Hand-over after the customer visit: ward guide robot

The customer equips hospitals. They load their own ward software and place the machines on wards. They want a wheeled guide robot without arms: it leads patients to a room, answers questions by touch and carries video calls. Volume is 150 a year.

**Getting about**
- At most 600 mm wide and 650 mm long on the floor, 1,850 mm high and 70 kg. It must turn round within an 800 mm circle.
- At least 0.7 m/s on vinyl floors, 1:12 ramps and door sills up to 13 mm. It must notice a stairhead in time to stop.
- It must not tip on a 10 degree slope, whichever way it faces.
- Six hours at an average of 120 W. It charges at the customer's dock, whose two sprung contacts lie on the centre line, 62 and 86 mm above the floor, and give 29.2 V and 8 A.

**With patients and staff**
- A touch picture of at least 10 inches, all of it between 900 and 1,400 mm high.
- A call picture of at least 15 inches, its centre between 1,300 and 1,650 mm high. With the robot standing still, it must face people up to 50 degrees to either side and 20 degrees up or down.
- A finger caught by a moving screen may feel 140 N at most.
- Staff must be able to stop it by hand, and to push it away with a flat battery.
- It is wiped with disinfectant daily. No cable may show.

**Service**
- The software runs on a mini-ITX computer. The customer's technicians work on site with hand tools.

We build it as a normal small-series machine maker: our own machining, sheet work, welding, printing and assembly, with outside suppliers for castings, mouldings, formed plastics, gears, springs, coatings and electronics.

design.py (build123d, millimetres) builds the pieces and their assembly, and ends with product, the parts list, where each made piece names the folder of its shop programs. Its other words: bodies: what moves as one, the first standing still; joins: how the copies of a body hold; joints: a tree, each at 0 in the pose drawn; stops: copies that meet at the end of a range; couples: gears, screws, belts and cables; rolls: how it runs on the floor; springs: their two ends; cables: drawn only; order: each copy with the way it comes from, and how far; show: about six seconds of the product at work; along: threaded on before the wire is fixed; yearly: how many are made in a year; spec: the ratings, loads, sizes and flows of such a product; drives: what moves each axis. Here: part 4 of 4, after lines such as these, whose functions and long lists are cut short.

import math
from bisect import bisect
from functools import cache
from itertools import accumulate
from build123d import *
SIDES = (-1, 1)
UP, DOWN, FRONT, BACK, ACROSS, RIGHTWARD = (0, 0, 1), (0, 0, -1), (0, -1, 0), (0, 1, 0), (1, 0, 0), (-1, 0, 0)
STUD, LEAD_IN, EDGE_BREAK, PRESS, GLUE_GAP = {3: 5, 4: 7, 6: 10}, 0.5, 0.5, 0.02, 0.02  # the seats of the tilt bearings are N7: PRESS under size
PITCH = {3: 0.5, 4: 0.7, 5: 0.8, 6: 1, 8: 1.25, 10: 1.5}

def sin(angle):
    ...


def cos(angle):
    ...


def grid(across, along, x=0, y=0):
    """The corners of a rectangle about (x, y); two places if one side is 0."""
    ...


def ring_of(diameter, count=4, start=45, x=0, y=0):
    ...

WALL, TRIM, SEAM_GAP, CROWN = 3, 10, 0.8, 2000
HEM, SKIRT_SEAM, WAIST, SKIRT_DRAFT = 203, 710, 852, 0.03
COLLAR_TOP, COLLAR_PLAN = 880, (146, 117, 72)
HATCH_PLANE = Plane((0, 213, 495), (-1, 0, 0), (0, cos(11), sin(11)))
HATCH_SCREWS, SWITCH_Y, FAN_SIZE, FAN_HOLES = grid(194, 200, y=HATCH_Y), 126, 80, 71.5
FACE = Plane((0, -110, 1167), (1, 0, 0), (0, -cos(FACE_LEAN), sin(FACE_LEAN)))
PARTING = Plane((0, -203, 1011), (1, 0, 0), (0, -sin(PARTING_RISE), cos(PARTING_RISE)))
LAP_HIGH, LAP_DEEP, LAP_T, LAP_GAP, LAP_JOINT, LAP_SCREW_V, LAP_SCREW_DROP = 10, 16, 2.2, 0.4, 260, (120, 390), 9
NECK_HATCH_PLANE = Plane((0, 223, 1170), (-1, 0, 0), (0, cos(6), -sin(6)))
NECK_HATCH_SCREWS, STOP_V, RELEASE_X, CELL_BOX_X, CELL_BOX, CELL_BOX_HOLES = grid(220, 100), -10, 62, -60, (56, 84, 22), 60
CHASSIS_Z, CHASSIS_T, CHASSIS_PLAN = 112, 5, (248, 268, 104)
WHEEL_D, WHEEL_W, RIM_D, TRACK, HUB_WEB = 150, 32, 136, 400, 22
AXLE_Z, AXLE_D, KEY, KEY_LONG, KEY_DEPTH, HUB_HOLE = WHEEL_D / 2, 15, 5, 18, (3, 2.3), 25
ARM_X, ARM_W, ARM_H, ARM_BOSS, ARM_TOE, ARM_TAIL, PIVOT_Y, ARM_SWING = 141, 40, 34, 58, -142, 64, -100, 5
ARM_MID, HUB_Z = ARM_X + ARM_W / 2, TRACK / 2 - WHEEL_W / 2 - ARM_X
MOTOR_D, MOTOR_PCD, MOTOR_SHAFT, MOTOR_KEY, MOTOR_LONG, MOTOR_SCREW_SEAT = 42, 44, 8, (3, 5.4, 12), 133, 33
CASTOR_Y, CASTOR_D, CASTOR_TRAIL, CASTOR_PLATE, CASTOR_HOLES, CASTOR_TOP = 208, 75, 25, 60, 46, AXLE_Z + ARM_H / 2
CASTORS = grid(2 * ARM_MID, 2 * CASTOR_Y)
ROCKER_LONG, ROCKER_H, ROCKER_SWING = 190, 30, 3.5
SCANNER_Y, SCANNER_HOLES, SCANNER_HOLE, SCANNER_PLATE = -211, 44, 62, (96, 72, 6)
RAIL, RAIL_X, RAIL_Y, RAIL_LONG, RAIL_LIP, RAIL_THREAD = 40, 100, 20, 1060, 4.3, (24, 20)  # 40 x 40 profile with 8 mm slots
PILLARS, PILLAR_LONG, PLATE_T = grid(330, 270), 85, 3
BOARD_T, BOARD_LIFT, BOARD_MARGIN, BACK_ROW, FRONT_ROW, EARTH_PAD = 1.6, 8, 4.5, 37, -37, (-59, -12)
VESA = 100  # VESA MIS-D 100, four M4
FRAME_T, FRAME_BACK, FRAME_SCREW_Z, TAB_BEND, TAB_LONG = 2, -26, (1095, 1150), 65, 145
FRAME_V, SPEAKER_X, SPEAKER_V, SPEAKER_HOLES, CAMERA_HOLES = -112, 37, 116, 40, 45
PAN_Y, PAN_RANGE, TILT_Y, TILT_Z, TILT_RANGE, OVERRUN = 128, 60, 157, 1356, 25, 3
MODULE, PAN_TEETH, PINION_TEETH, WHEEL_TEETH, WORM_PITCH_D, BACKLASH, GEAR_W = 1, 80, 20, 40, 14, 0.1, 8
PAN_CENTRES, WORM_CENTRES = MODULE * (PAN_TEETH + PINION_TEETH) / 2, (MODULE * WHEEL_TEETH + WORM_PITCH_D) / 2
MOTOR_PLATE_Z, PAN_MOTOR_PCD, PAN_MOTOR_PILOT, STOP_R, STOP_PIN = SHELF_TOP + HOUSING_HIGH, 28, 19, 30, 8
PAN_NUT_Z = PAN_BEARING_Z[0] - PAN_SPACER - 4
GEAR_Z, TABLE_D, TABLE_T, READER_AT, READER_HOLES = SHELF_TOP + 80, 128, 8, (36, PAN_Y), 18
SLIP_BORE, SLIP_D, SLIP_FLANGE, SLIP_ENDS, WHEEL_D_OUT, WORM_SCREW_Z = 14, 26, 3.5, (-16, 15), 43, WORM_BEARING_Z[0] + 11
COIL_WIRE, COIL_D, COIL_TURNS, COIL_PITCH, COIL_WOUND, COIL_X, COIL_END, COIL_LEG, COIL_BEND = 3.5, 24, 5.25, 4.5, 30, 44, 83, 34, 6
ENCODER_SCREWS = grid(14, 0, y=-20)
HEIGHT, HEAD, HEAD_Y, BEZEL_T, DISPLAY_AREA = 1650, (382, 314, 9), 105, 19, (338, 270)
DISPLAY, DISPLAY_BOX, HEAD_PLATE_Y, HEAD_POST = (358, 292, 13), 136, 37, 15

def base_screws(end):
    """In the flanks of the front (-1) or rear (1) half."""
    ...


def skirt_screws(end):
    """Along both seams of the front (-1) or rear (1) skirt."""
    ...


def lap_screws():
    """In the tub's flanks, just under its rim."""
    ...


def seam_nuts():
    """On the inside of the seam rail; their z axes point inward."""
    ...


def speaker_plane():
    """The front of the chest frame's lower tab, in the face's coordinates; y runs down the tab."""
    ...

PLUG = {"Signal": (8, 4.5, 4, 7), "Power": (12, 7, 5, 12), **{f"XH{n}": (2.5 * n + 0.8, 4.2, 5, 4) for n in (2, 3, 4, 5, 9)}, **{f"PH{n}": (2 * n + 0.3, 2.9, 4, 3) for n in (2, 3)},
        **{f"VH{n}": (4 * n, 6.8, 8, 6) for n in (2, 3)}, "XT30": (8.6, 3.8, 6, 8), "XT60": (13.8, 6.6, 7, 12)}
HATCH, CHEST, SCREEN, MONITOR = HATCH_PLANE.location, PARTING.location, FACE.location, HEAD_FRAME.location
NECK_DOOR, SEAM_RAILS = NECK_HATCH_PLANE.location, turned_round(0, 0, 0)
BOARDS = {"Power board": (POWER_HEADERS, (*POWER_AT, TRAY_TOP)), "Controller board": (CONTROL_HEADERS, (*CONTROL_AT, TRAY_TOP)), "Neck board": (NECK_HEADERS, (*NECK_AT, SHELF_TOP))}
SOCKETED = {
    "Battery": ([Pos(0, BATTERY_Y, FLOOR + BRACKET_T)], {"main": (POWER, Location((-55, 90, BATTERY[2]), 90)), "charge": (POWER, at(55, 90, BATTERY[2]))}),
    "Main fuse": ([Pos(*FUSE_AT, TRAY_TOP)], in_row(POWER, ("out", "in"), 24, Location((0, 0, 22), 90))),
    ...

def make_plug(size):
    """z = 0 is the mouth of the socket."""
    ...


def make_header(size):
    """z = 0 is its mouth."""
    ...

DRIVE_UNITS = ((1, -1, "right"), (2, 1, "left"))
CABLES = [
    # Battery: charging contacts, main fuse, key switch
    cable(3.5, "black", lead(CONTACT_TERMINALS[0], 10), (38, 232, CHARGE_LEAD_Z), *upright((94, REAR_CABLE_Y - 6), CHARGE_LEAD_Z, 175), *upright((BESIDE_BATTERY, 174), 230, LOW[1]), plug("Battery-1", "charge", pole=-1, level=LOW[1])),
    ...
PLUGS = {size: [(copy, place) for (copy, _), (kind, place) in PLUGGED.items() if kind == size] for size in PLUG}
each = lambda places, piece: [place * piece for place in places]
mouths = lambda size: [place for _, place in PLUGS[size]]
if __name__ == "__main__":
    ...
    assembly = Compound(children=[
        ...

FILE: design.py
        *each(mouths("XT30"), make_plug("XT30")),  # XT30 plug
        *each(mouths("XT60"), make_plug("XT60")),  # XT60 plug
        *each(mouths("XH2"), make_header("XH2")),  # XH2 header
        *each(mouths("XH3"), make_header("XH3")),  # XH3 header
        *each(mouths("XH4"), make_header("XH4")),  # XH4 header
        *each(mouths("XH5"), make_header("XH5")),  # XH5 header
        *each(mouths("XH9"), make_header("XH9")),  # XH9 header
        *each(mouths("PH2"), make_header("PH2")),  # PH2 header
        *each(mouths("PH3"), make_header("PH3")),  # PH3 header
        *each(mouths("VH2"), make_header("VH2")),  # VH2 header
        *each(mouths("VH3"), make_header("VH3")),  # VH3 header
        *each(mouths("XT30"), make_header("XT30")),  # XT30 header
        *each(mouths("XT60"), make_header("XT60")),  # XT60 header
    ])


def made(material, finish, threads=(), **more):
    return {"material": material, "finish": finish, **({"threads": list(threads)} if threads else {}), **more}


def unit(name, finish, grams, threads=(), material=None):
    return {"bought": name, "finish": finish, "grams": grams, **({"threads": list(threads)} if threads else {}), **({"material": material} if material else {})}


def thread(d, start, end, places=((0, 0),), male=False, pitch=None):
    return [{"male": male, "d": d, "pitch": pitch or PITCH[d], "from": [x, y, start], "to": [x, y, end]} for x, y in places]


def hex_standoff(d, length, grams):
    return unit(f"hexagon standoff M{d} x {length}, male-female", "zinc steel", grams, thread(d, 0, -STUD[d], male=True) + thread(d, length, length - min(2 * d, length - 1)), "steel")


def pick(name, *numbers):
    return [f"{name}-{n}" for n in numbers]


def span(name, last, first=1):
    return pick(name, *range(first, last + 1))


def one(*names):
    return [f"{name}-1" for name in names]


def rings(name, n):
    return [f"{name} bearing outer ring-{n}", f"{name} bearing inner ring-{n}"]


def put(copies, way=None, travel=30):
    copies = [copies] if isinstance(copies, str) else copies
    return {"put": copies, **({"from": list(way), "travel": travel} if way else {})}


def plugs_of(*pieces):
    """Each plug in a copy of these pieces, with that copy and the plug's place."""
    return [(f"{size} plug-{n}", copy, place) for size in PLUG for n, (copy, place) in enumerate(PLUGS[size], 1) if copy in pieces or copy.split("-")[0] in pieces]


def headers_of(*boards):
    return [name.replace("plug", "header") for name, _, _ in plugs_of(*boards)]


def plug_in(*pieces):
    """One step for each way that these pieces' sockets face."""
    ways = {}
    for name, _, place in plugs_of(*pieces):
        ways.setdefault(tuple(round(v, 4) for v in Plane(place).z_dir), []).append(name)
    return [put(names, way, 8) for way, names in ways.items()]


def group(name, *steps):
    return {"group": name, "steps": list(steps)}


def clinched(copy):
    """A piece of sheet with its nuts pressed in."""
    return group(copy, put(copy), *(put(nuts, way, 6) for nuts, way in CLINCHED[copy]))


WHITE, DARK, BLACK = "white paint", "#45484d paint", "#1c1d20 paint"
STEEL, SHEET, ALLOY = "mild steel S235", "aluminium 5052-H32", "aluminium 6061-T6"
MADE = {
    "Base cover": made("ABS", DARK), "Deck cover": made("ABS", WHITE), "Front skirt": made("ABS", WHITE), "Rear skirt": made("ABS", WHITE), "Upper skirt": made("ABS", WHITE),
    "Service hatch": made("ABS V0", WHITE), "Waist collar": made("ABS", BLACK), "Chest tub": made("ABS", DARK), "Chest cover": made("ABS", WHITE),
    "Screen surround": made("ABS", "#94959a paint"), "Sensor window": made("acrylic", "#17171a plastic"), "Light diffuser": made("acrylic", "#c8f6fa plastic"),
    "Neck front": made("PA12", BLACK), "Neck back": made("PA12", BLACK), "Head bezel": made("ABS", WHITE), "Head back": made("ABS", WHITE),
    "Chassis plate": made(STEEL, "dark grey paint"), "Pivot fork": made(ALLOY, "aluminium"), "Drive arm": made(ALLOY, "aluminium"), "Axle": made("steel C45", "blackened steel"),
    "Wheel spacer": made(ALLOY, "aluminium"), "Wheel hub": made(ALLOY, "aluminium"), "Tyre": made("TPU", "#55585c plastic"),
    "Nose plate": made(STEEL, "zinc steel"), "Rear rocker": made(ALLOY, "aluminium"),
    "Contact block": made("acetal (POM)", "black plastic"), "Charging contact": made("brass C360", "nickel"),
    "Battery tray": made(STEEL, "zinc steel"), "Battery strap": made(STEEL, "zinc steel"), "Column rail": made("aluminium 6063-T6", "aluminium"),
    "Gusset": made(STEEL, "zinc steel"), "Shelf angle": made(STEEL, "zinc steel"), "Seam rail": made(SHEET, "aluminium"), "Base bracket": made(STEEL, "zinc steel"),
    "Electronics deck": made(SHEET, "aluminium"), "Bulkhead": made(SHEET, "aluminium"), "Waist plate": made(SHEET, "aluminium"), "Chest frame": made(SHEET, "aluminium"),
    "Neck shelf": made(ALLOY, "aluminium"), "Pan housing": made(ALLOY, "aluminium"), "Bearing spacer": made(ALLOY, "aluminium"), "Pan motor plate": made(ALLOY, "aluminium"),
    "Pan shaft": made("steel C45", "blackened steel", thread(30, PAN_NUT_Z - 9, PAN_NUT_Z - 1, male=True, pitch=1.5)), "Pan spacer": made(ALLOY, "aluminium"),
    "Pan gear": made("steel C45", "blackened steel"), "Pan pinion": made("brass C360", "brass"), "Turntable": made(ALLOY, "aluminium"), "Yoke": made(ALLOY, "aluminium"),
    "Worm": made("steel C45", "steel"), "Balance spring": made("spring steel", "blackened steel"), "Tilt pin": made("alloy steel 42CrMo4", "steel"), "Tilt stop": made(ALLOY, "aluminium"),
    "Tilt spacer": made(ALLOY, "aluminium"), "Head arm": made(ALLOY, "aluminium"), "Head plate": made(SHEET, "aluminium"),
    "Power board": made("FR4", "green plastic"), "Controller board": made("FR4", "green plastic"), "Neck board": made("FR4", "green plastic"),
    "Neck hatch": made(SHEET, DARK), "Scanner plate": made(STEEL, "zinc steel"), "Battery stop": made(STEEL, "zinc steel"), "Cable comb": made("rubber EPDM", "black rubber"),
    "Rear base cover": made("ABS", DARK), "Cliff bracket": made(STEEL, "zinc steel"), "Contact sleeve": made("brass C360", "nickel"), "Chest stay": made(ALLOY, "black anodised aluminium"), "Screen gasket": made("foam", "black rubber"),
    **{f"{end} {side} lap": made("PA12", "#45484d plastic") for side in ("right", "left") for end in ("Front", "Rear")}, "Inner spacer": made(ALLOY, "aluminium"),
}
# Screws and set screws that go into metal take medium thread lock, except where they pass through ABS.
STANDARD = {
    "ISO7380 M3x8": ["Bezel screw"], "ISO4762 M3x6": ["Board screw", "Cliff sensor screw", "Cliff bracket screw"], "ISO4762 M3x8": ["Camera screw", "Neck front screw"],
    "ISO4762 M3x10": ["Pan encoder screw"], "ISO4762 M3x12": ["Pan motor screw"], "ISO4762 M3x20": ["Tilt encoder screw"],
    "ISO7380 M4x8": ["Base cover screw", "Base bracket screw", "Scanner screw", "Unit screw", "Angle screw", "Release battery screw", "Touchscreen screw", "Speaker screw", "Neck back screw", "Head back screw"],
    "ISO7380 M4x10": ["Seam rail screw", "Chest cover screw"], "ISO7380 M4x16": ["Motor plate screw"], "ISO7380 M4x12": ["Hatch screw", "Fan screw", "Tilt motor screw", "Head plate screw"],
    "ISO4762 M4x16": ["Contact screw", "Housing screw"], "ISO4762 M4x20": ["Contact terminal screw"], "ISO4762 M4x25": ["Turntable screw"], "ISO4762 M4x40": ["Drive motor screw"], "ISO4762 M5x12": ["Yoke screw"],
    "ISO7380 M5x8": ["Castor screw", "Rear castor screw, thread lock", "Gusset screw"], "ISO7380 M5x10": ["Strap screw"], "ISO7380 M6x12": ["Slot screw", "Deck screw"], "ISO7380 M6x30": ["Frame screw"],
    "ISO4032 M6": ["Pillar nut"], "ISO4035 M6": ["Antenna nut"], "CLINCH M4": ["Clinch nut"], "CLINCH M6": ["Waist nut", "Shelf nut"],
    "ISO4762 M6x16": ["Fork screw", "Wheel screw", "Tub screw"], "ISO4762 M6x20": ["Contact block screw"], "ISO4762 M6x35": ["Rocker screw"], "ISO4762 M6x40": ["Nose screw"], "ISO4762 M6x55": ["Shelf bolt"], "ISO4762 M6x120": ["Stay screw"],
    "ISO7380 M8x25": ["Rail screw"], "ISO4026 M3x3": ["Worm set screw"], "ISO4026 M4x5": ["Pinion set screw"], "ISO7089 M4": ["Contact washer", "Base bracket washer"], "INSERT M3x6": ["Insert"], "INSERT M4x6": ["Lap insert"],
    "ISO2338 4x12": ["Yoke dowel"], "ISO2338 4x16": ["Anchor pin"], "ISO2338 5x12": ["Fork dowel"], "ISO2338 8x28": ["Pan stop pin"],
    "BEARING 6002": ["Wheel bearing outer ring", "Wheel bearing inner ring"], "BEARING 698": ["Worm bearing outer ring", "Worm bearing inner ring"],
}
DRIVE_MOTOR = "brushless motor 24 V 60 W 3000 rpm, 30:1 planetary gearbox with lip seal, 4.5 N m at its output, spring-applied brake of 0.4 N m, 1000 line encoder"
PAN_MOTOR = "DC motor 24 V 10 W 3000 rpm, 100:1 planetary gearbox, with suppression capacitors"
TILT_MOTOR = "DC motor 24 V 10 W 3000 rpm, 23:1 planetary gearbox, with suppression capacitors"
PAN_ENCODER, TILT_ENCODER = "absolute magnetic ring encoder 5 V, 30 mm bore", "absolute magnetic encoder 5 V, 8 mm bore"
CASTOR, PAN_BALLS, TILT_BALLS = "swivel castor 75 mm, 92 mm high, with ball races, polyurethane tread, 50 kg", "ball bearing 6806-2RS, 30 x 42 x 7", "flanged ball bearing F608-2RS, 8 x 22 x 7"
CONNECTORS = {**{size: (f"JST {family} {size[2]}-pin, {amps} A,", "#efe6cf plastic", grams) for family, amps, grams in (("XH", 3, 0.3), ("PH", 2, 0.2), ("VH", 10, 1)) for size in PLUG if size.startswith(family)},
              "XT30": ("XT30, 15 A,", "#f0c419 plastic", 1.5), "XT60": ("XT60, 30 A,", "#f0c419 plastic", 3.5)}
UNITS = {
    "Drive motor": unit(DRIVE_MOTOR, "blackened steel", 1150, thread(4, 0, -10, ring_of(MOTOR_PCD))), "Drive motor shaft": unit(DRIVE_MOTOR, "steel", 17),
    "Pan motor": unit(PAN_MOTOR, "steel", 260, thread(3, 0, -7, ring_of(PAN_MOTOR_PCD))), "Pan motor shaft": unit(PAN_MOTOR, "steel", 10),
    "Tilt motor": unit(TILT_MOTOR, "steel", 150), "Tilt motor shaft": unit(TILT_MOTOR, "steel", 4),
    "Pan encoder": unit(PAN_ENCODER, "black plastic", 8), "Pan encoder ring": unit(PAN_ENCODER, "steel", 34),
    "Tilt encoder": unit(TILT_ENCODER, "black plastic", 14, thread(3, 0, 9, ENCODER_SCREWS)), "Tilt encoder hub": unit(TILT_ENCODER, "aluminium", 3),
    "Castor plate": unit(CASTOR, "zinc steel", 150, material="steel"), "Castor fork": unit(CASTOR, "zinc steel", 170, material="steel"), "Castor wheel": unit(CASTOR, "grey plastic", 110),
    "Pan bearing outer ring": unit(PAN_BALLS, "steel", 17, material="steel"), "Pan bearing inner ring": unit(PAN_BALLS, "steel", 9, material="steel"),
    "Tilt bearing outer ring": unit(TILT_BALLS, "steel", 10, material="steel"), "Tilt bearing inner ring": unit(TILT_BALLS, "steel", 4, material="steel"),
    "Pivot screw": unit("shoulder screw ISO 7379 12 x 55, M10", "blackened steel", 72, thread(10, 0, -16, male=True), "steel"),
    "Pivot bush": unit("flanged plain bearing 12 x 14 x 12", "bronze", 5, material="bronze"),
    "Buffer": unit("polyurethane buffer 15 x 6, 90 Shore A, with M4 stud", "black rubber", 3, thread(4, 0, -CHASSIS_T, male=True), "rubber"),  # polyurethane on a steel stud
    "Wheel key": unit("parallel key DIN 6885 A 5 x 5 x 18", "steel", 3, material="steel"), "Roll pin": unit("spring pin ISO 8752 3.5 x 18", "blackened steel", 0.9, material="steel"),
    **{f"{name} washer": unit("large washer ISO 7093 M6", "zinc steel", 2.8, material="steel") for name in ("Wheel", "Tub")}, "Shelf washer": unit("thick washer DIN 7349 M6", "zinc steel", 4.6, material="steel"),
    "Worm wheel": unit("throated bronze worm wheel, module 1, 40 teeth, for a 14 mm single-start right-hand worm, 14 mm bore", "bronze", 78, material="bronze"),
    "Slip hub": unit("friction slip hub, 8 mm bore, set to 2 N m", "blackened steel", 38, thread(SLIP_BORE, SLIP_ENDS[0], -GEAR_W / 2, male=True, pitch=1), "steel"),
    "Slip hub nut": unit("adjusting nut M14 x 1 of the slip hub, with disc springs and locking insert", "blackened steel", 19, thread(SLIP_BORE, SLIP_ENDS[0] + 1, -GEAR_W / 2, pitch=1), "steel"),
    "Contact lug": unit("angled ring terminal M4, tinned copper, 2.5 mm2", "zinc steel", 2, material="copper"),
    "Skirt seal": unit("self-adhesive closed-cell EPDM foam strip 8 x 10", "black rubber", 15, material="foam"),
    "Wheel lock washer": unit("wedge-locking washer pair M6", "zinc steel", 0.8, material="steel"), "Cable bushing": unit("push-in cable bushing for a 28 mm hole", "black plastic", 2, material="PA6"),
    "Pan locknut": unit("locknut KM6, M30 x 1.5, with locking insert", "steel", 43, thread(30, 7, 0, pitch=1.5), "steel"),
    "Slot nut": unit("T-slot nut M6 with spring ball, slot 8", "zinc steel", 11, thread(6, 1.5 - RAIL_LIP, -RAIL_LIP - 5), "steel"),
    "Pillar": hex_standoff(6, PILLAR_LONG, 57), "Waist standoff": hex_standoff(6, COLLAR_TOP - WALL - WAIST, 16), "Head standoff": hex_standoff(4, HEAD_POST, 5), "Board standoff": hex_standoff(3, BOARD_LIFT, 1.6),
    "Hatch nut": unit("bonding nut M4 on a 16 mm base", "zinc steel", 3, thread(4, -1.2, 4), "steel"),
    "Switch nut": unit("panel nut M22 x 1", "black plastic", 2, thread(22, 0, 6, pitch=1)),
    "Main switch": unit("key switch 22 mm, 32 V 25 A", "chrome", 60, thread(22, 0, -14, male=True, pitch=1)),
    "Stop button": unit("emergency stop button 22 mm, latching, two normally closed contacts, 24 V 3 A", "#c0281e plastic", 55, thread(22, 0, -14, male=True, pitch=1)),
    "Brake release button": unit("push button 22 mm, momentary, normally open, 24 V 3 A", "chrome", 40, thread(22, 0, -14, male=True, pitch=1)),
    "Release battery": unit("battery box with lid, three 9 V lithium cells and a 1 A fuse, 27 V 1.2 Ah", "black plastic", 150, thread(4, 0, 8, grid(0, CELL_BOX_HOLES))),
    "Bumper": unit("self-adhesive rubber switch strip 14 x 4, normally open, with 8k2 end resistor, 5 V", "#2a2b2e rubber", 80, material="rubber"),
    "Battery": unit("LiFePO4 battery 25.6 V 30 Ah with protection board, thermistor and diode-guarded charge port", "#2c5aa0 plastic", 7200),
    "Main fuse": unit("fuse holder with blade fuse 32 V 25 A", "black plastic", 35),
    "Motor driver": unit("brushless servo driver 24 V 10 A, CAN, with brake output and a release input that feeds the brake through a diode", "blackened steel", 220), "Converter": unit("DC-DC converter 24 V to 19 V 5 A", "aluminium", 260),
    "Audio amplifier": unit("USB audio amplifier 12 V, 2 x 5 W", "black plastic", 110),
    "Computer": unit("fanless mini-ITX computer 19 V 35 W with Wi-Fi, USB, RS-232 and two video outputs", "dark grey paint", 2100),
    "Antenna": unit("Wi-Fi antenna with M6 stud", "black plastic", 18, thread(6, 0, -6, male=True)),
    "Fan": unit("fan 80 x 25, 12 V 1.5 W", "black plastic", 80, thread(4, 0, 25, grid(FAN_HOLES, FAN_HOLES))),
    "Laser scanner": unit("laser scanner 12 V 4 W, 10 m", "#15171c plastic", 250, thread(4, 0, 8, grid(SCANNER_HOLES, SCANNER_HOLES))),
    "Sonar": unit("ultrasonic range sensor 5 V, RS-485", "#3a3b3e plastic", 12), "Cliff sensor": unit("infrared cliff sensor 5 V, 0.1 to 0.8 m, RS-485", "black plastic", 10),
    "Light bar": unit("LED bar, cyan, 12 V 2 W", "#7fe8f5 plastic", 12),
    "Touchscreen": unit("open-frame touchscreen 12.1 inch, USB touch, 12 V 12 W", "#e4e3f4 plastic", 1700, thread(4, FRAME_BACK, FRAME_BACK + 8, grid(VESA, VESA))),
    "Depth camera": unit("depth camera with microphones, USB 5 V 2 W", "black plastic", 75, thread(3, 0, 8, grid(CAMERA_HOLES, 0))),
    "Speaker": unit("boxed loudspeaker 8 ohm 5 W", "#b4b6ba plastic", 90, thread(4, 0, 8, grid(SPEAKER_HOLES, 0))),
    "Head display": unit("LCD monitor module 17 inch, VESA 100, 12 V 18 W, USB-C video and hub", "#857c80 plastic", 2100, thread(4, HEAD_PLATE_Y, HEAD_PLATE_Y - 8, grid(VESA, VESA))),
    "Head camera": unit("camera module, USB 5 V 1 W", "black plastic", 3),
    "Signal plug": unit("keyed cable plug, 3 A", "black plastic", 1), "Power plug": unit("keyed cable plug, 30 A", "grey plastic", 4),
    **{f"{size} {part}": unit(f"{name} {words}", finish, grams) for size, (name, finish, grams) in CONNECTORS.items() for part, words in (("plug", "cable plug"), ("header", "board header with solder pins"))},
}

INTO_FACE, INTO_HATCH = tuple(FACE.z_dir), tuple(HATCH_PLANE.z_dir)
TAB_BACK, INTO_TUB = tuple(Plane(FACE.location * speaker_plane().location).z_dir * -1), tuple(NECK_HATCH_PLANE.z_dir)


def against(way):
    return tuple(-v for v in way)


def screwed(name, places, first=1, travel=30):
    """One step for each screw, along its own axis."""
    return [put(f"{name}-{n}", tuple(Plane(place).z_dir), travel) for n, place in enumerate(places, first)]


LAPS = [f"{end} {side} lap-1" for side in ("right", "left") for end in ("Front", "Rear")]
# The nuts of each piece of sheet, and the side from which they are pressed in
CLINCHED = {"Electronics deck-1": [(span("Clinch nut", 14), DOWN)], "Waist plate-1": [(span("Waist nut", 4), DOWN)],
            **{f"Shelf angle-{n}": [(pick("Clinch nut", 13 + 2 * n, 14 + 2 * n), DOWN), (pick("Shelf nut", first, first + 2), way)] for n, first, way in zip(range(1, 5), (1, 2, 5, 6), (ACROSS, RIGHTWARD) * 2)},
            **{f"Seam rail-{n}": [*((pick("Clinch nut", k), tuple(Plane(rail * nut).z_dir)) for k, nut in enumerate(seam_nuts(), 16 + 7 * n)), (pick("Clinch nut", 22 + 7 * n), DOWN)] for n, rail in enumerate(SEAM_RAILS, 1)}}


def castor(n):
    return put([f"Castor {part}-{n}" for part in ("plate", "fork", "wheel")], DOWN)


def drive_steps(n, side, name):
    out, back = (side, 0, 0), (-side, 0, 0)
    return [
        group(f"{name} axle", put(f"Axle-{n}"), put(rings("Wheel", 2 * n - 1), back, 15), put(rings("Wheel", 2 * n), out, 45)),
        group(f"{name} wheel", put(f"Wheel hub-{n}"), {"put": [f"Tyre-{n}"], "in_place": "poured"}),
        group(f"{name} drive", put(f"Drive arm-{n}"), put(f"Pivot bush-{2 * n - 1}", back), put(f"Pivot bush-{2 * n}", out), put(f"@{name} axle", back, 70),
              put([f"Drive motor-{n}", f"Drive motor shaft-{n}"], back), put(span("Drive motor screw", 4 * n, 4 * n - 3), out, 50), put(f"Wheel spacer-{n}", out), put(f"Wheel key-{n}", BACK, 10),
              put(f"@{name} wheel", out), put(f"Wheel washer-{n}", out), put(f"Wheel lock washer-{n}", out), put(f"Wheel screw-{n}", out),
              put(f"Nose plate-{n}", UP), put(pick("Nose screw", 2 * n - 1, 2 * n), DOWN, 50), castor(2 * n - 1), put(span("Castor screw", 4 * n, 4 * n - 3), DOWN, 95)),
        put(f"@{name} drive", DOWN, 120), put(f"Pivot screw-{n}", back, 75),
    ]


def both_sides(name, *numbers, travel=30):
    """Copies that come in from the right and from the left by turns."""
    return [put(pick(name, *numbers[::2]), RIGHTWARD, travel), put(pick(name, *numbers[1::2]), ACROSS, travel)]


def shelf_steps(n):
    """The two angles under the bulkhead (1) or the waist plate (2)."""
    bolts = range(4 * n - 3, 4 * n + 1)
    return [*(put(f"@Shelf angle-{k}", BACK, 50) for k in (2 * n - 1, 2 * n)), *both_sides("Shelf washer", *bolts), *both_sides("Shelf bolt", *bolts, travel=60)]


ORDER = [
    put("Chassis plate-1"), put(span("Cable bushing", 4), UP), put(span("Column rail", 2), UP), put(span("Rail screw", 2), DOWN),
    *(put(pick("Slot nut", n, n + 1), UP, RAIL_LONG) for n in range(1, 9, 2)),
    put(span("Gusset", 2), UP, 20), put(span("Gusset screw", 4), UP), *both_sides("Slot screw", 1, 2, 3, 4),
    *(step for n in (1, 2) for step in (group(f"fork {n}", put(f"Pivot fork-{n}"), put(pick("Fork dowel", 2 * n - 1, 2 * n), UP)), put(f"@fork {n}", DOWN))),
    put(span("Fork screw", 4), UP), put(span("Buffer", 6), DOWN), put(span("Base bracket", 2), DOWN), put(span("Base bracket washer", 4), DOWN, 75), put(span("Base bracket screw", 4), DOWN, 75),
    put("Contact block-1", DOWN), put(span("Contact block screw", 2), UP), put("Battery tray-1", UP, 40), put("Battery stop-1", UP, 40), put(pick("Strap screw", 1, 3), UP),
    put(span("Pillar", 4), UP), put(span("Pillar nut", 4), DOWN), *(step for drive in DRIVE_UNITS for step in drive_steps(*drive)),
    put(span("Charging contact", 2), BACK), put(span("Contact sleeve", 2), FRONT), put(span("Contact lug", 2), FRONT), put(span("Contact washer", 4), FRONT),
    put(span("Contact screw", 2) + span("Contact terminal screw", 2), FRONT),
    group("fork 3", put("Pivot fork-3"), put(span("Fork dowel", 6, 5), UP)),
    group("rear rocker", put("Rear rocker-1"), put("Pivot bush-5", FRONT), put("Pivot bush-6", BACK),
          *(step for n in (1, 2) for step in (put(f"Nose plate-{n + 2}", UP), put(pick("Rocker screw", 2 * n - 1, 2 * n), DOWN, 50),
                                              castor(2 * n), put(span("Rear castor screw, thread lock", 4 * n, 4 * n - 3), DOWN, 95))),
          put("@fork 3", UP, 50), put("Pivot screw-3", FRONT, 75)),
    put("@rear rocker", DOWN, 120), put(span("Fork screw", 6, 5), UP),
    put("Deck cover-1", UP, 1100), put(span("Light diffuser", 2), UP), put(span("Light bar", 2), UP), put(span("Pillar", 8, 5), UP),
    group("scanner", put("Scanner plate-1"), put("Laser scanner-1", UP), put(span("Scanner screw", 4), DOWN), *plug_in("Laser scanner")), put("@scanner", DOWN, 100), put(span("Scanner screw", 8, 5), DOWN),
    *(group(board, put(f"{board}-1"), put(headers_of(board), UP, 8)) for board in BOARDS),
    *map(clinched, CLINCHED),
    *(group(f"cliff {n}", put(f"Cliff bracket-{n}"), put(f"Cliff sensor-{n}", tuple(Plane(sensor).z_dir)), *screwed("Cliff sensor screw", [sensor] * 2, 2 * n - 1), *plug_in(f"Cliff sensor-{n}"))
      for n, sensor in enumerate(SOCKETED["Cliff sensor"][0], 1)),
    group("electronics", put("@Electronics deck-1"), *(put(f"@cliff {n}", DOWN) for n in range(1, 5)), put(span("Cliff bracket screw", 8), DOWN, 45),
          put(span("Motor driver", 2) + one("Converter", "Audio amplifier", "Main fuse"), UP), put(span("Unit screw", 10), UP),
          put(span("Board standoff", 8), UP), put("@Power board", UP), put("@Controller board", UP), put(span("Board screw", 8), UP)),
    put("@electronics", UP, 950), put(span("Deck screw", 4), UP),
    put("Computer-1", FRONT), put(span("Slot screw", 8, 5), FRONT),
    *plug_in("Main fuse", "Motor driver", "Converter", "Audio amplifier", "Computer", "Power board", "Controller board"),
    *shelf_steps(1), put("@Seam rail-1", UP), put("@Seam rail-2", UP), put(span("Seam rail screw", 4), UP), put("Bulkhead-1", UP, 500), put(span("Angle screw", 4) + span("Seam rail screw", 6, 5), UP),
    put(span("Antenna", 2), UP), put(span("Antenna nut", 2), DOWN, 8), put(one("Cable comb", "Skirt seal"), UP),
    *shelf_steps(2), put("@Waist plate-1", UP, 350), put(span("Angle screw", 8, 5), UP),
    put("Upper skirt-1", UP, 480), put(span("Waist standoff", 4), UP), put("Waist collar-1", UP, 340),
    group("tub", put("Chest tub-1"), put(span("Hatch nut", 8, 5), against(INTO_TUB))),
    put("@tub", UP, 320), put(span("Tub washer", 4), UP), put(span("Tub screw", 4), UP),
    group("pan motor", put("Pan motor plate-1"), put("Pan stop pin-1", UP), put(one("Pan motor", "Pan motor shaft"), DOWN), put(span("Pan motor screw", 4), UP), put("Pan pinion-1", UP), put("Pinion set screw-1", (cos(9), sin(9), 0))),
    group("pan", put("Neck shelf-1"), put("Pan housing-1", UP), put(span("Housing screw", 4), DOWN), put(rings("Pan", 1), UP, 65), put("Bearing spacer-1", UP, 60), put("Inner spacer-1", UP, 60), put(rings("Pan", 2), UP),
          put("@pan motor", UP, 90), put(span("Motor plate screw", 4), UP), put("Pan shaft-1", UP, 110), put("Pan spacer-1", DOWN, 40), put("Pan encoder ring-1", DOWN), put("Pan locknut-1", DOWN),
          put("Pan encoder-1", DOWN), put(span("Pan encoder screw", 2), DOWN), put("Pan gear-1", UP), put(span("Board standoff", 12, 9), UP), put("@Neck board", UP), put(span("Board screw", 12, 9), UP)),
    put("@pan", UP, 150), put(span("Rail screw", 4, 3), UP), *plug_in("Neck board"),
    group("screen", put("Chest frame-1"), put(one("Touchscreen", "Depth camera"), INTO_FACE), put(span("Touchscreen screw", 4) + span("Camera screw", 2), against(INTO_FACE)),
          put(span("Speaker", 2), against(TAB_BACK)), put(span("Speaker screw", 4), TAB_BACK), *plug_in("Touchscreen", "Depth camera")),
    put("@screen", UP, 380), *both_sides("Frame screw", 1, 2, travel=40), *both_sides("Chest stay", 1, 2, travel=100), *both_sides("Stay screw", 1, 2, travel=130),
    *(group(lap, put(lap), *screwed("Lap insert", [CHEST * screw], n, 10)) for n, (lap, screw) in enumerate(zip(LAPS, lap_screws()), 1)),
    group("cover", put("Chest cover-1"), *(put(f"@{lap}", against(PARTING.z_dir)) for lap in LAPS)),
    {"put": ["@cover"], "path": [list(PARTING.z_dir * (LAP_DEEP + 2)), [0, 0, 300]]}, *screwed("Chest cover screw", [CHEST * screw for screw in lap_screws()]),
    put("Screen gasket-1", INTO_FACE), put(one("Screen surround", "Sensor window"), INTO_FACE),
    group("worm", put("Worm-1"), put(rings("Worm", 1), DOWN), put(rings("Worm", 2), UP)),
    group("slip hub", put("Slip hub-1"), put("Worm wheel-1", RIGHTWARD), put("Slip hub nut-1", RIGHTWARD)),
    group("tilt", put("Yoke-1"), put("Anchor pin-1", ACROSS), put("@worm", DOWN, 110), put(one("Tilt motor", "Tilt motor shaft"), DOWN), put(span("Tilt motor screw", 2), DOWN), put("Worm set screw-1", BACK),
          put(rings("Tilt", 1), RIGHTWARD), put(rings("Tilt", 2), ACROSS),
          put(one("Tilt encoder", "Tilt encoder hub"), FRONT), put(span("Tilt encoder screw", 2), RIGHTWARD), put("@slip hub", FRONT, 40), put("Tilt stop-1", FRONT), put("Tilt pin-1", ACROSS, 130),
          put("Tilt spacer-1", RIGHTWARD, 50), put("Tilt spacer-2", ACROSS, 50), put("Balance spring-1", ACROSS, 50), put("Head arm-1", RIGHTWARD), put("Head arm-2", ACROSS), put(span("Roll pin", 4), FRONT),
          put(span("Yoke dowel", 2), DOWN), put("Turntable-1", DOWN, 45), put(span("Yoke screw", 2), DOWN)),
    put("@tilt", UP, 80), put(span("Turntable screw", 4), UP),
    group("hood", put("Neck front-1"), put(span("Insert", 2), BACK)), put("@hood", FRONT, 60), put("Neck back-1", BACK, 60), put(span("Neck back screw", 2), BACK), put(span("Neck front screw", 2), BACK, 50),
    put("Head plate-1", FRONT), put(span("Head plate screw", 4), FRONT), put("Head display-1", FRONT), put(span("Head standoff", 4), BACK), *plug_in("Head display"), put("Head back-1", BACK, 60), put(span("Head back screw", 4), BACK),
    group("bezel", put("Head bezel-1"), put(span("Insert", 8, 3), BACK), put("Head camera-1", BACK)), put("@bezel", FRONT), put(span("Bezel screw", 6), BACK),
    group("front", put("Front skirt-1"), put(span("Sonar", 2), BACK), *plug_in(*span("Sonar", 2))), put("@front", FRONT, 280), *screwed("Skirt screw", skirt_screws(-1)),
    *({"put": one(name), "path": [[0, 0, 90], [0, 340, 0]]} for name in ("Battery", "Battery strap")), {"put": pick("Strap screw", 2, 4), "path": [[0, 0, 110], [0, 340, 0]]}, *plug_in("Battery"),

    group("rear", put("Rear skirt-1"), put(span("Sonar", 4, 3), FRONT), put(span("Hatch nut", 4), against(INTO_HATCH)), put("Main switch-1", INTO_HATCH, 50), put("Switch nut-1", against(INTO_HATCH), 45),
          *plug_in("Main switch", *span("Sonar", 4, 3))),
    put("@rear", BACK, 280), *screwed("Skirt screw", skirt_screws(1), 7),
    *(step for n, (end, cover) in enumerate(zip(SIDES, ("Base cover", "Rear base cover")), 1) for step in (
        group(cover, put(f"{cover}-1"), put(f"Bumper-{n}", (0, end, 0))), put(f"@{cover}", (0, end, 0), 300), *screwed("Base cover screw", base_screws(end), 4 * n - 3))),
    group("hatch", put("Service hatch-1"), put("Fan-1", against(INTO_HATCH)), put(span("Fan screw", 4), INTO_HATCH), *plug_in("Fan")),
    put("@hatch", INTO_HATCH, 60), put(span("Hatch screw", 4), INTO_HATCH),
    group("stop", put("Neck hatch-1"), put(one("Stop button", "Brake release button"), INTO_TUB, 50), put(span("Switch nut", 3, 2), against(INTO_TUB), 45),
          put("Release battery-1", against(INTO_TUB)), put(span("Release battery screw", 2), INTO_TUB), *plug_in("Stop button", "Brake release button", "Release battery")),
    put("@stop", INTO_TUB, 60), put(span("Hatch screw", 8, 5), INTO_TUB),
]

product = {
    "name": "Hospital guide service robot",
    "yearly": 150,
    "pieces": {**{name: {"folder": name.lower().replace(" ", "_"), **facts} for name, facts in MADE.items()},
               **{name: {"bought": size} for size, names in STANDARD.items() for name in names}, **UNITS,
               "Skirt screw": {"bought": "ISO7380 M4x10", "material": "steel", "finish": WHITE}},  # their heads are painted with the skirts
    "bodies": {
        "base": one("Chassis plate"),
        **{f"{name} arm": [f"Drive arm-{n}", f"Drive motor-{n}", *span("Drive motor screw", 4 * n, 4 * n - 3), *pick("Pivot bush", 2 * n - 1, 2 * n), *pick("Wheel bearing outer ring", 2 * n - 1, 2 * n),
                           f"Nose plate-{n}", *pick("Nose screw", 2 * n - 1, 2 * n), f"Castor plate-{2 * n - 1}", *span("Castor screw", 4 * n, 4 * n - 3)] for n, _, name in DRIVE_UNITS},
        **{f"{name} wheel": [*(f"{piece}-{n}" for piece in ("Axle", "Drive motor shaft", "Wheel spacer", "Wheel key", "Wheel hub", "Tyre", "Wheel washer", "Wheel lock washer", "Wheel screw")), *pick("Wheel bearing inner ring", 2 * n - 1, 2 * n)] for n, _, name in DRIVE_UNITS},
        "rear rocker": ["Rear rocker-1", *span("Pivot bush", 6, 5), *span("Nose plate", 4, 3), *span("Rocker screw", 4), *pick("Castor plate", 2, 4), *span("Rear castor screw, thread lock", 8)],
        **{f"castor {part} {n}": [f"Castor {part}-{n}"] for n in range(1, 5) for part in ("fork", "wheel")},
        "neck": [*one("Pan shaft", "Inner spacer", "Pan spacer", "Pan encoder ring", "Pan locknut", "Pan gear", "Turntable", "Yoke", "Tilt motor", "Tilt encoder", "Neck front", "Neck back", "Anchor pin"), *span("Turntable screw", 4),
                 *(copy for name in ("Pan bearing inner ring", "Yoke dowel", "Yoke screw", "Worm bearing outer ring", "Tilt motor screw", "Tilt bearing outer ring", "Tilt encoder screw", "Neck back screw", "Neck front screw", "Insert") for copy in span(name, 2))],
        "pinion": one("Pan pinion", "Pinion set screw", "Pan motor shaft"),
        "worm": [*one("Worm", "Worm set screw", "Tilt motor shaft"), *span("Worm bearing inner ring", 2)],
        "head": [*one("Tilt pin", "Worm wheel", "Slip hub", "Slip hub nut", "Tilt stop", "Tilt encoder hub", "Head plate", "Head display", "Head bezel", "Head camera", "Head back"), *span("Insert", 8, 3), *span("Bezel screw", 6),
                 *(name for name, _, _ in plugs_of("Head display")),
                 *(copy for name in ("Tilt bearing inner ring", "Tilt spacer", "Head arm") for copy in span(name, 2)), *(copy for name in ("Roll pin", "Head plate screw", "Head standoff", "Head back screw") for copy in span(name, 4))],
    },
    "joins": [
        # Dowels and spring pins bring their own oversize. The journals of axles and worm are k5, those of the pan shaft h6 and the bores H7, drawn at their nominal sizes
        *([f"{copy}-{k}", f"{seat}-{(k + 1) // 2}", "press"] for k in range(1, 5) for copy, seat in (("Wheel bearing inner ring", "Axle"), ("Pivot bush", "Drive arm"), ("Fork dowel", "Pivot fork"))),
        *([f"{copy}-{k}", seat, "press"] for k in (5, 6) for copy, seat in (("Pivot bush", "Rear rocker-1"), ("Fork dowel", "Pivot fork-3"))),
        *([f"{copy}-{k}", f"{seat}-1", "press"] for k in (1, 2) for copy, seat in (("Worm bearing inner ring", "Worm"), ("Tilt bearing outer ring", "Yoke"), ("Yoke dowel", "Yoke"), ("Insert", "Neck front"))),
        # All inserts are pressed in hot, the cable bushings click into their holes, and the plugs latch in their sockets
        *([copy, "Head bezel-1", "press"] for copy in span("Insert", 8, 3)), *([copy, "Tilt pin-1", "press"] for copy in span("Roll pin", 4)),
        *([copy, "Chassis plate-1", "press"] for copy in span("Cable bushing", 4)), *([copy, lap, "press"] for copy, lap in zip(span("Lap insert", 4), LAPS)),
        *([name, copy, "press"] for name, copy, _ in plugs_of(*SOCKETED)),
        *(join for (name, board, _), seat in zip(plugs_of(*BOARDS), headers_of(*BOARDS)) for join in ([name, seat, "press"], [seat, board, "solder"])),
        *([nut, copy, "press"] for copy, steps in CLINCHED.items() for nuts, _ in steps for nut in nuts),
        ["Pan stop pin-1", "Pan motor plate-1", "press"], ["Anchor pin-1", "Yoke-1", "press"], *([f"Tyre-{k}", f"Wheel hub-{k}", "overmould"] for k in (1, 2)),
        # Retaining compound in the round seats; methacrylate on the covers' laps and nuts; silicone on sonars and camera; double-sided tape on trim, lights, bumpers, seals and comb
        *([f"{copy}-{k}", seat, "glue"] for k in (1, 2) for copy, seat in (("Tilt bearing inner ring", "Tilt pin-1"), ("Worm bearing outer ring", "Yoke-1"), ("Light diffuser", "Deck cover-1"), ("Light bar", f"Light diffuser-{k}"))),
        *([copy, "Front skirt-1", "glue"] for copy in span("Sonar", 2)), *([lap, "Chest cover-1", "glue"] for lap in LAPS), ["Bumper-2", "Rear base cover-1", "glue"],
        *([copy, "Rear skirt-1", "glue"] for copy in [*span("Hatch nut", 4), *span("Sonar", 4, 3)]), *([copy, "Chest tub-1", "glue"] for copy in span("Hatch nut", 8, 5)),
        *([*one(copy, seat), "glue"] for copy, seat in (("Bumper", "Base cover"), ("Screen surround", "Chest cover"), ("Sensor window", "Chest cover"), ("Head camera", "Head bezel"), ("Tilt encoder hub", "Tilt pin"), ("Cable comb", "Bulkhead"),
                                                        ("Skirt seal", "Bulkhead"), ("Screen gasket", "Touchscreen"))),
    ],
    "joints": [
        *({"name": f"{name} suspension", "type": "hinge", "on": "base", "moves": f"{name} arm", "at": [side * ARM_MID, PIVOT_Y, AXLE_Z], "axis": ACROSS, "range": [-ARM_SWING, ARM_SWING]} for _, side, name in DRIVE_UNITS),
        {"name": "rear suspension", "type": "hinge", "on": "base", "moves": "rear rocker", "at": [0, CASTOR_Y, AXLE_Z], "axis": BACK, "range": [-ROCKER_SWING, ROCKER_SWING]},
        *({"name": f"{name} wheel", "type": "hinge", "on": f"{name} arm", "moves": f"{name} wheel", "at": [side * TRACK / 2, 0, AXLE_Z], "axis": ACROSS} for _, side, name in DRIVE_UNITS),
        *({"name": f"castor swivel {n}", "type": "hinge", "on": body, "moves": f"castor fork {n}", "at": [x, y, CASTOR_TOP - 9], "axis": UP}
          for n, ((x, y), body) in enumerate(zip(CASTORS, ("right arm", "rear rocker", "left arm", "rear rocker")), 1)),
        *({"name": f"castor wheel {n}", "type": "hinge", "on": f"castor fork {n}", "moves": f"castor wheel {n}", "at": [x, y + CASTOR_TRAIL, CASTOR_D / 2], "axis": ACROSS} for n, (x, y) in enumerate(CASTORS, 1)),
        {"name": "head pan", "type": "hinge", "on": "base", "moves": "neck", "at": [0, PAN_Y, MOTOR_PLATE_Z], "axis": UP, "range": [-PAN_RANGE, PAN_RANGE]},
        {"name": "pan pinion", "type": "hinge", "on": "base", "moves": "pinion", "at": [0, PAN_Y - PAN_CENTRES, GEAR_Z], "axis": UP},
        {"name": "head tilt", "type": "hinge", "on": "neck", "moves": "head", "at": [0, TILT_Y, TILT_Z], "axis": ACROSS, "range": [-TILT_RANGE, TILT_RANGE]},
        {"name": "tilt worm", "type": "hinge", "on": "neck", "moves": "worm", "at": [0, TILT_Y + WORM_CENTRES, TILT_Z], "axis": UP},
    ],
    "stops": [*({"joint": f"{name} suspension", "at": way * ARM_SWING, "between": [f"{piece}-{n}", f"Buffer-{2 * n - (way < 0)}"]} for n, _, name in DRIVE_UNITS for way, piece in zip(SIDES, ("Nose plate", "Drive arm"))),
              *({"joint": "rear suspension", "at": -side * ROCKER_SWING, "between": [f"Nose plate-{n + 2}", f"Buffer-{n + 4}"]} for n, side in enumerate(SIDES, 1))],
    "couples": [{"follows": "pan pinion", "drive": "head pan", "ratio": -PAN_TEETH / PINION_TEETH, "between": one("Pan pinion", "Pan gear")},
                {"follows": "tilt worm", "drive": "head tilt", "ratio": -WHEEL_TEETH, "between": one("Worm", "Worm wheel")}],
    "springs": [{"copy": "Balance spring-1", "from": ["neck", [COIL_X, TILT_Y + COIL_D / 2, TILT_Z - COIL_LEG]], "to": ["head", [COIL_END, TILT_Y - COIL_BEND, TILT_Z + COIL_D / 2]]}],
    "drives": [*({"joint": f"{name} wheel", "by": [f"Drive motor-{n}", f"Drive motor shaft-{n}"], "rated": 3.5, "peak": 8, "speed": 600, "brake": True} for n, _, name in DRIVE_UNITS),
               {"joint": "head pan", "by": one("Pan motor", "Pan motor shaft"), "rated": 1, "peak": 3, "speed": 45},
               {"joint": "head tilt", "by": one("Tilt motor", "Tilt motor shaft"), "rated": 4, "peak": 4.5, "speed": 20}],  # what the motor could give; the slip hub passes 2
    "rolls": {"along": FRONT, "wheels": [*([f"{name} wheel", f"Tyre-{n}"] for n, _, name in DRIVE_UNITS), *([f"castor wheel {n}", f"Castor wheel-{n}"] for n in range(1, 5))]},
    # Rails
    #   25.6 V, 25 A   battery, main fuse, key switch, power board (two 2.5 mm2 leads). The dock's 29.2 V, 8 A reaches the battery's charge port from the two contacts.
    #   25.6 V, 16 A   drive rail, behind the power board's two relays: 10 A fuse to each motor driver, 3 A to the neck board.
    #   19 V, 5 A      converter, behind a 5 A fuse: computer.
    #   12 V, 5 A      first converter of the power board: touchscreen 1 A, head display 1.5 A.
    #   12 V, 5 A      second converter: scanner 0.35 A, amplifier 0.9 A, fan 0.13 A, controller board with the lights 0.7 A.
    #   5 V, 1 A       a module on the controller board for sonars and cliff sensors, one on the neck board for the two absolute encoders.
    #   27 V, 1 A      the release battery on the neck hatch: the two brakes, and nothing else.
    # Motors, brakes, encoders and sensors
    #   Drive motors (3.3 A, 6 A peak) and their brakes (0.3 A): motor drivers, orange 6 mm. Their encoders: the same drivers, green 4.5 mm.
    #   Pan and tilt motors: the neck board's bridges, orange 3 mm, limited to 0.27 A and 0.29 A. Pan and tilt encoders: its pulse inputs, green 3 mm.
    #   Motor drivers and neck board: the controller's CAN bus, purple. Controller: the computer's RS-232 port, grey.
    #   Sonars and cliff sensors: the controller's RS-485 bus, three grey chains. Light bars: its lamp output, white.
    #   Scanner, depth camera, amplifier, touch panel and head display: the computer's USB ports, grey or black. Touchscreen: its video output. Head camera: the display's hub, by a ribbon. Loudspeakers: amplifier, white.
    #   Stop button: each of its two contacts feeds the coil of one of the two relays in series, yellow. Either drops the drive rail, and the brakes fall in.
    #   The controller reads both contacts and the rail behind each relay. It must arm each relay anew after a stop, the second once a resistor has charged the rail.
    #   Bumpers: an input of the controller each, yellow. It brakes, and then lets the robot move only away from the one that is pressed.
    #   Brake release button: the release battery to each driver's release input, blue. It frees the wheels only while it is held, also with a flat battery or the key off.
    #   Fan: power board, black 3 mm.
    "cables": CABLES,
    "order": ORDER,
    "show": [{"move": {"roll": 600}, "seconds": 2}, {"move": {"head pan": 45, "head tilt": 12}, "seconds": 1.2}, {"light": True, "seconds": 0.4},
             {"move": {"head pan": -45, "head tilt": -15}, "seconds": 2}, {"move": {"head pan": 0, "head tilt": 0, "roll": 900}, "seconds": 1.2}],
    "spec": {"grams": 55000, "size": [540, None, HEIGHT], "volts": 25.6, "watts": 120, "run_hours": 6},
}
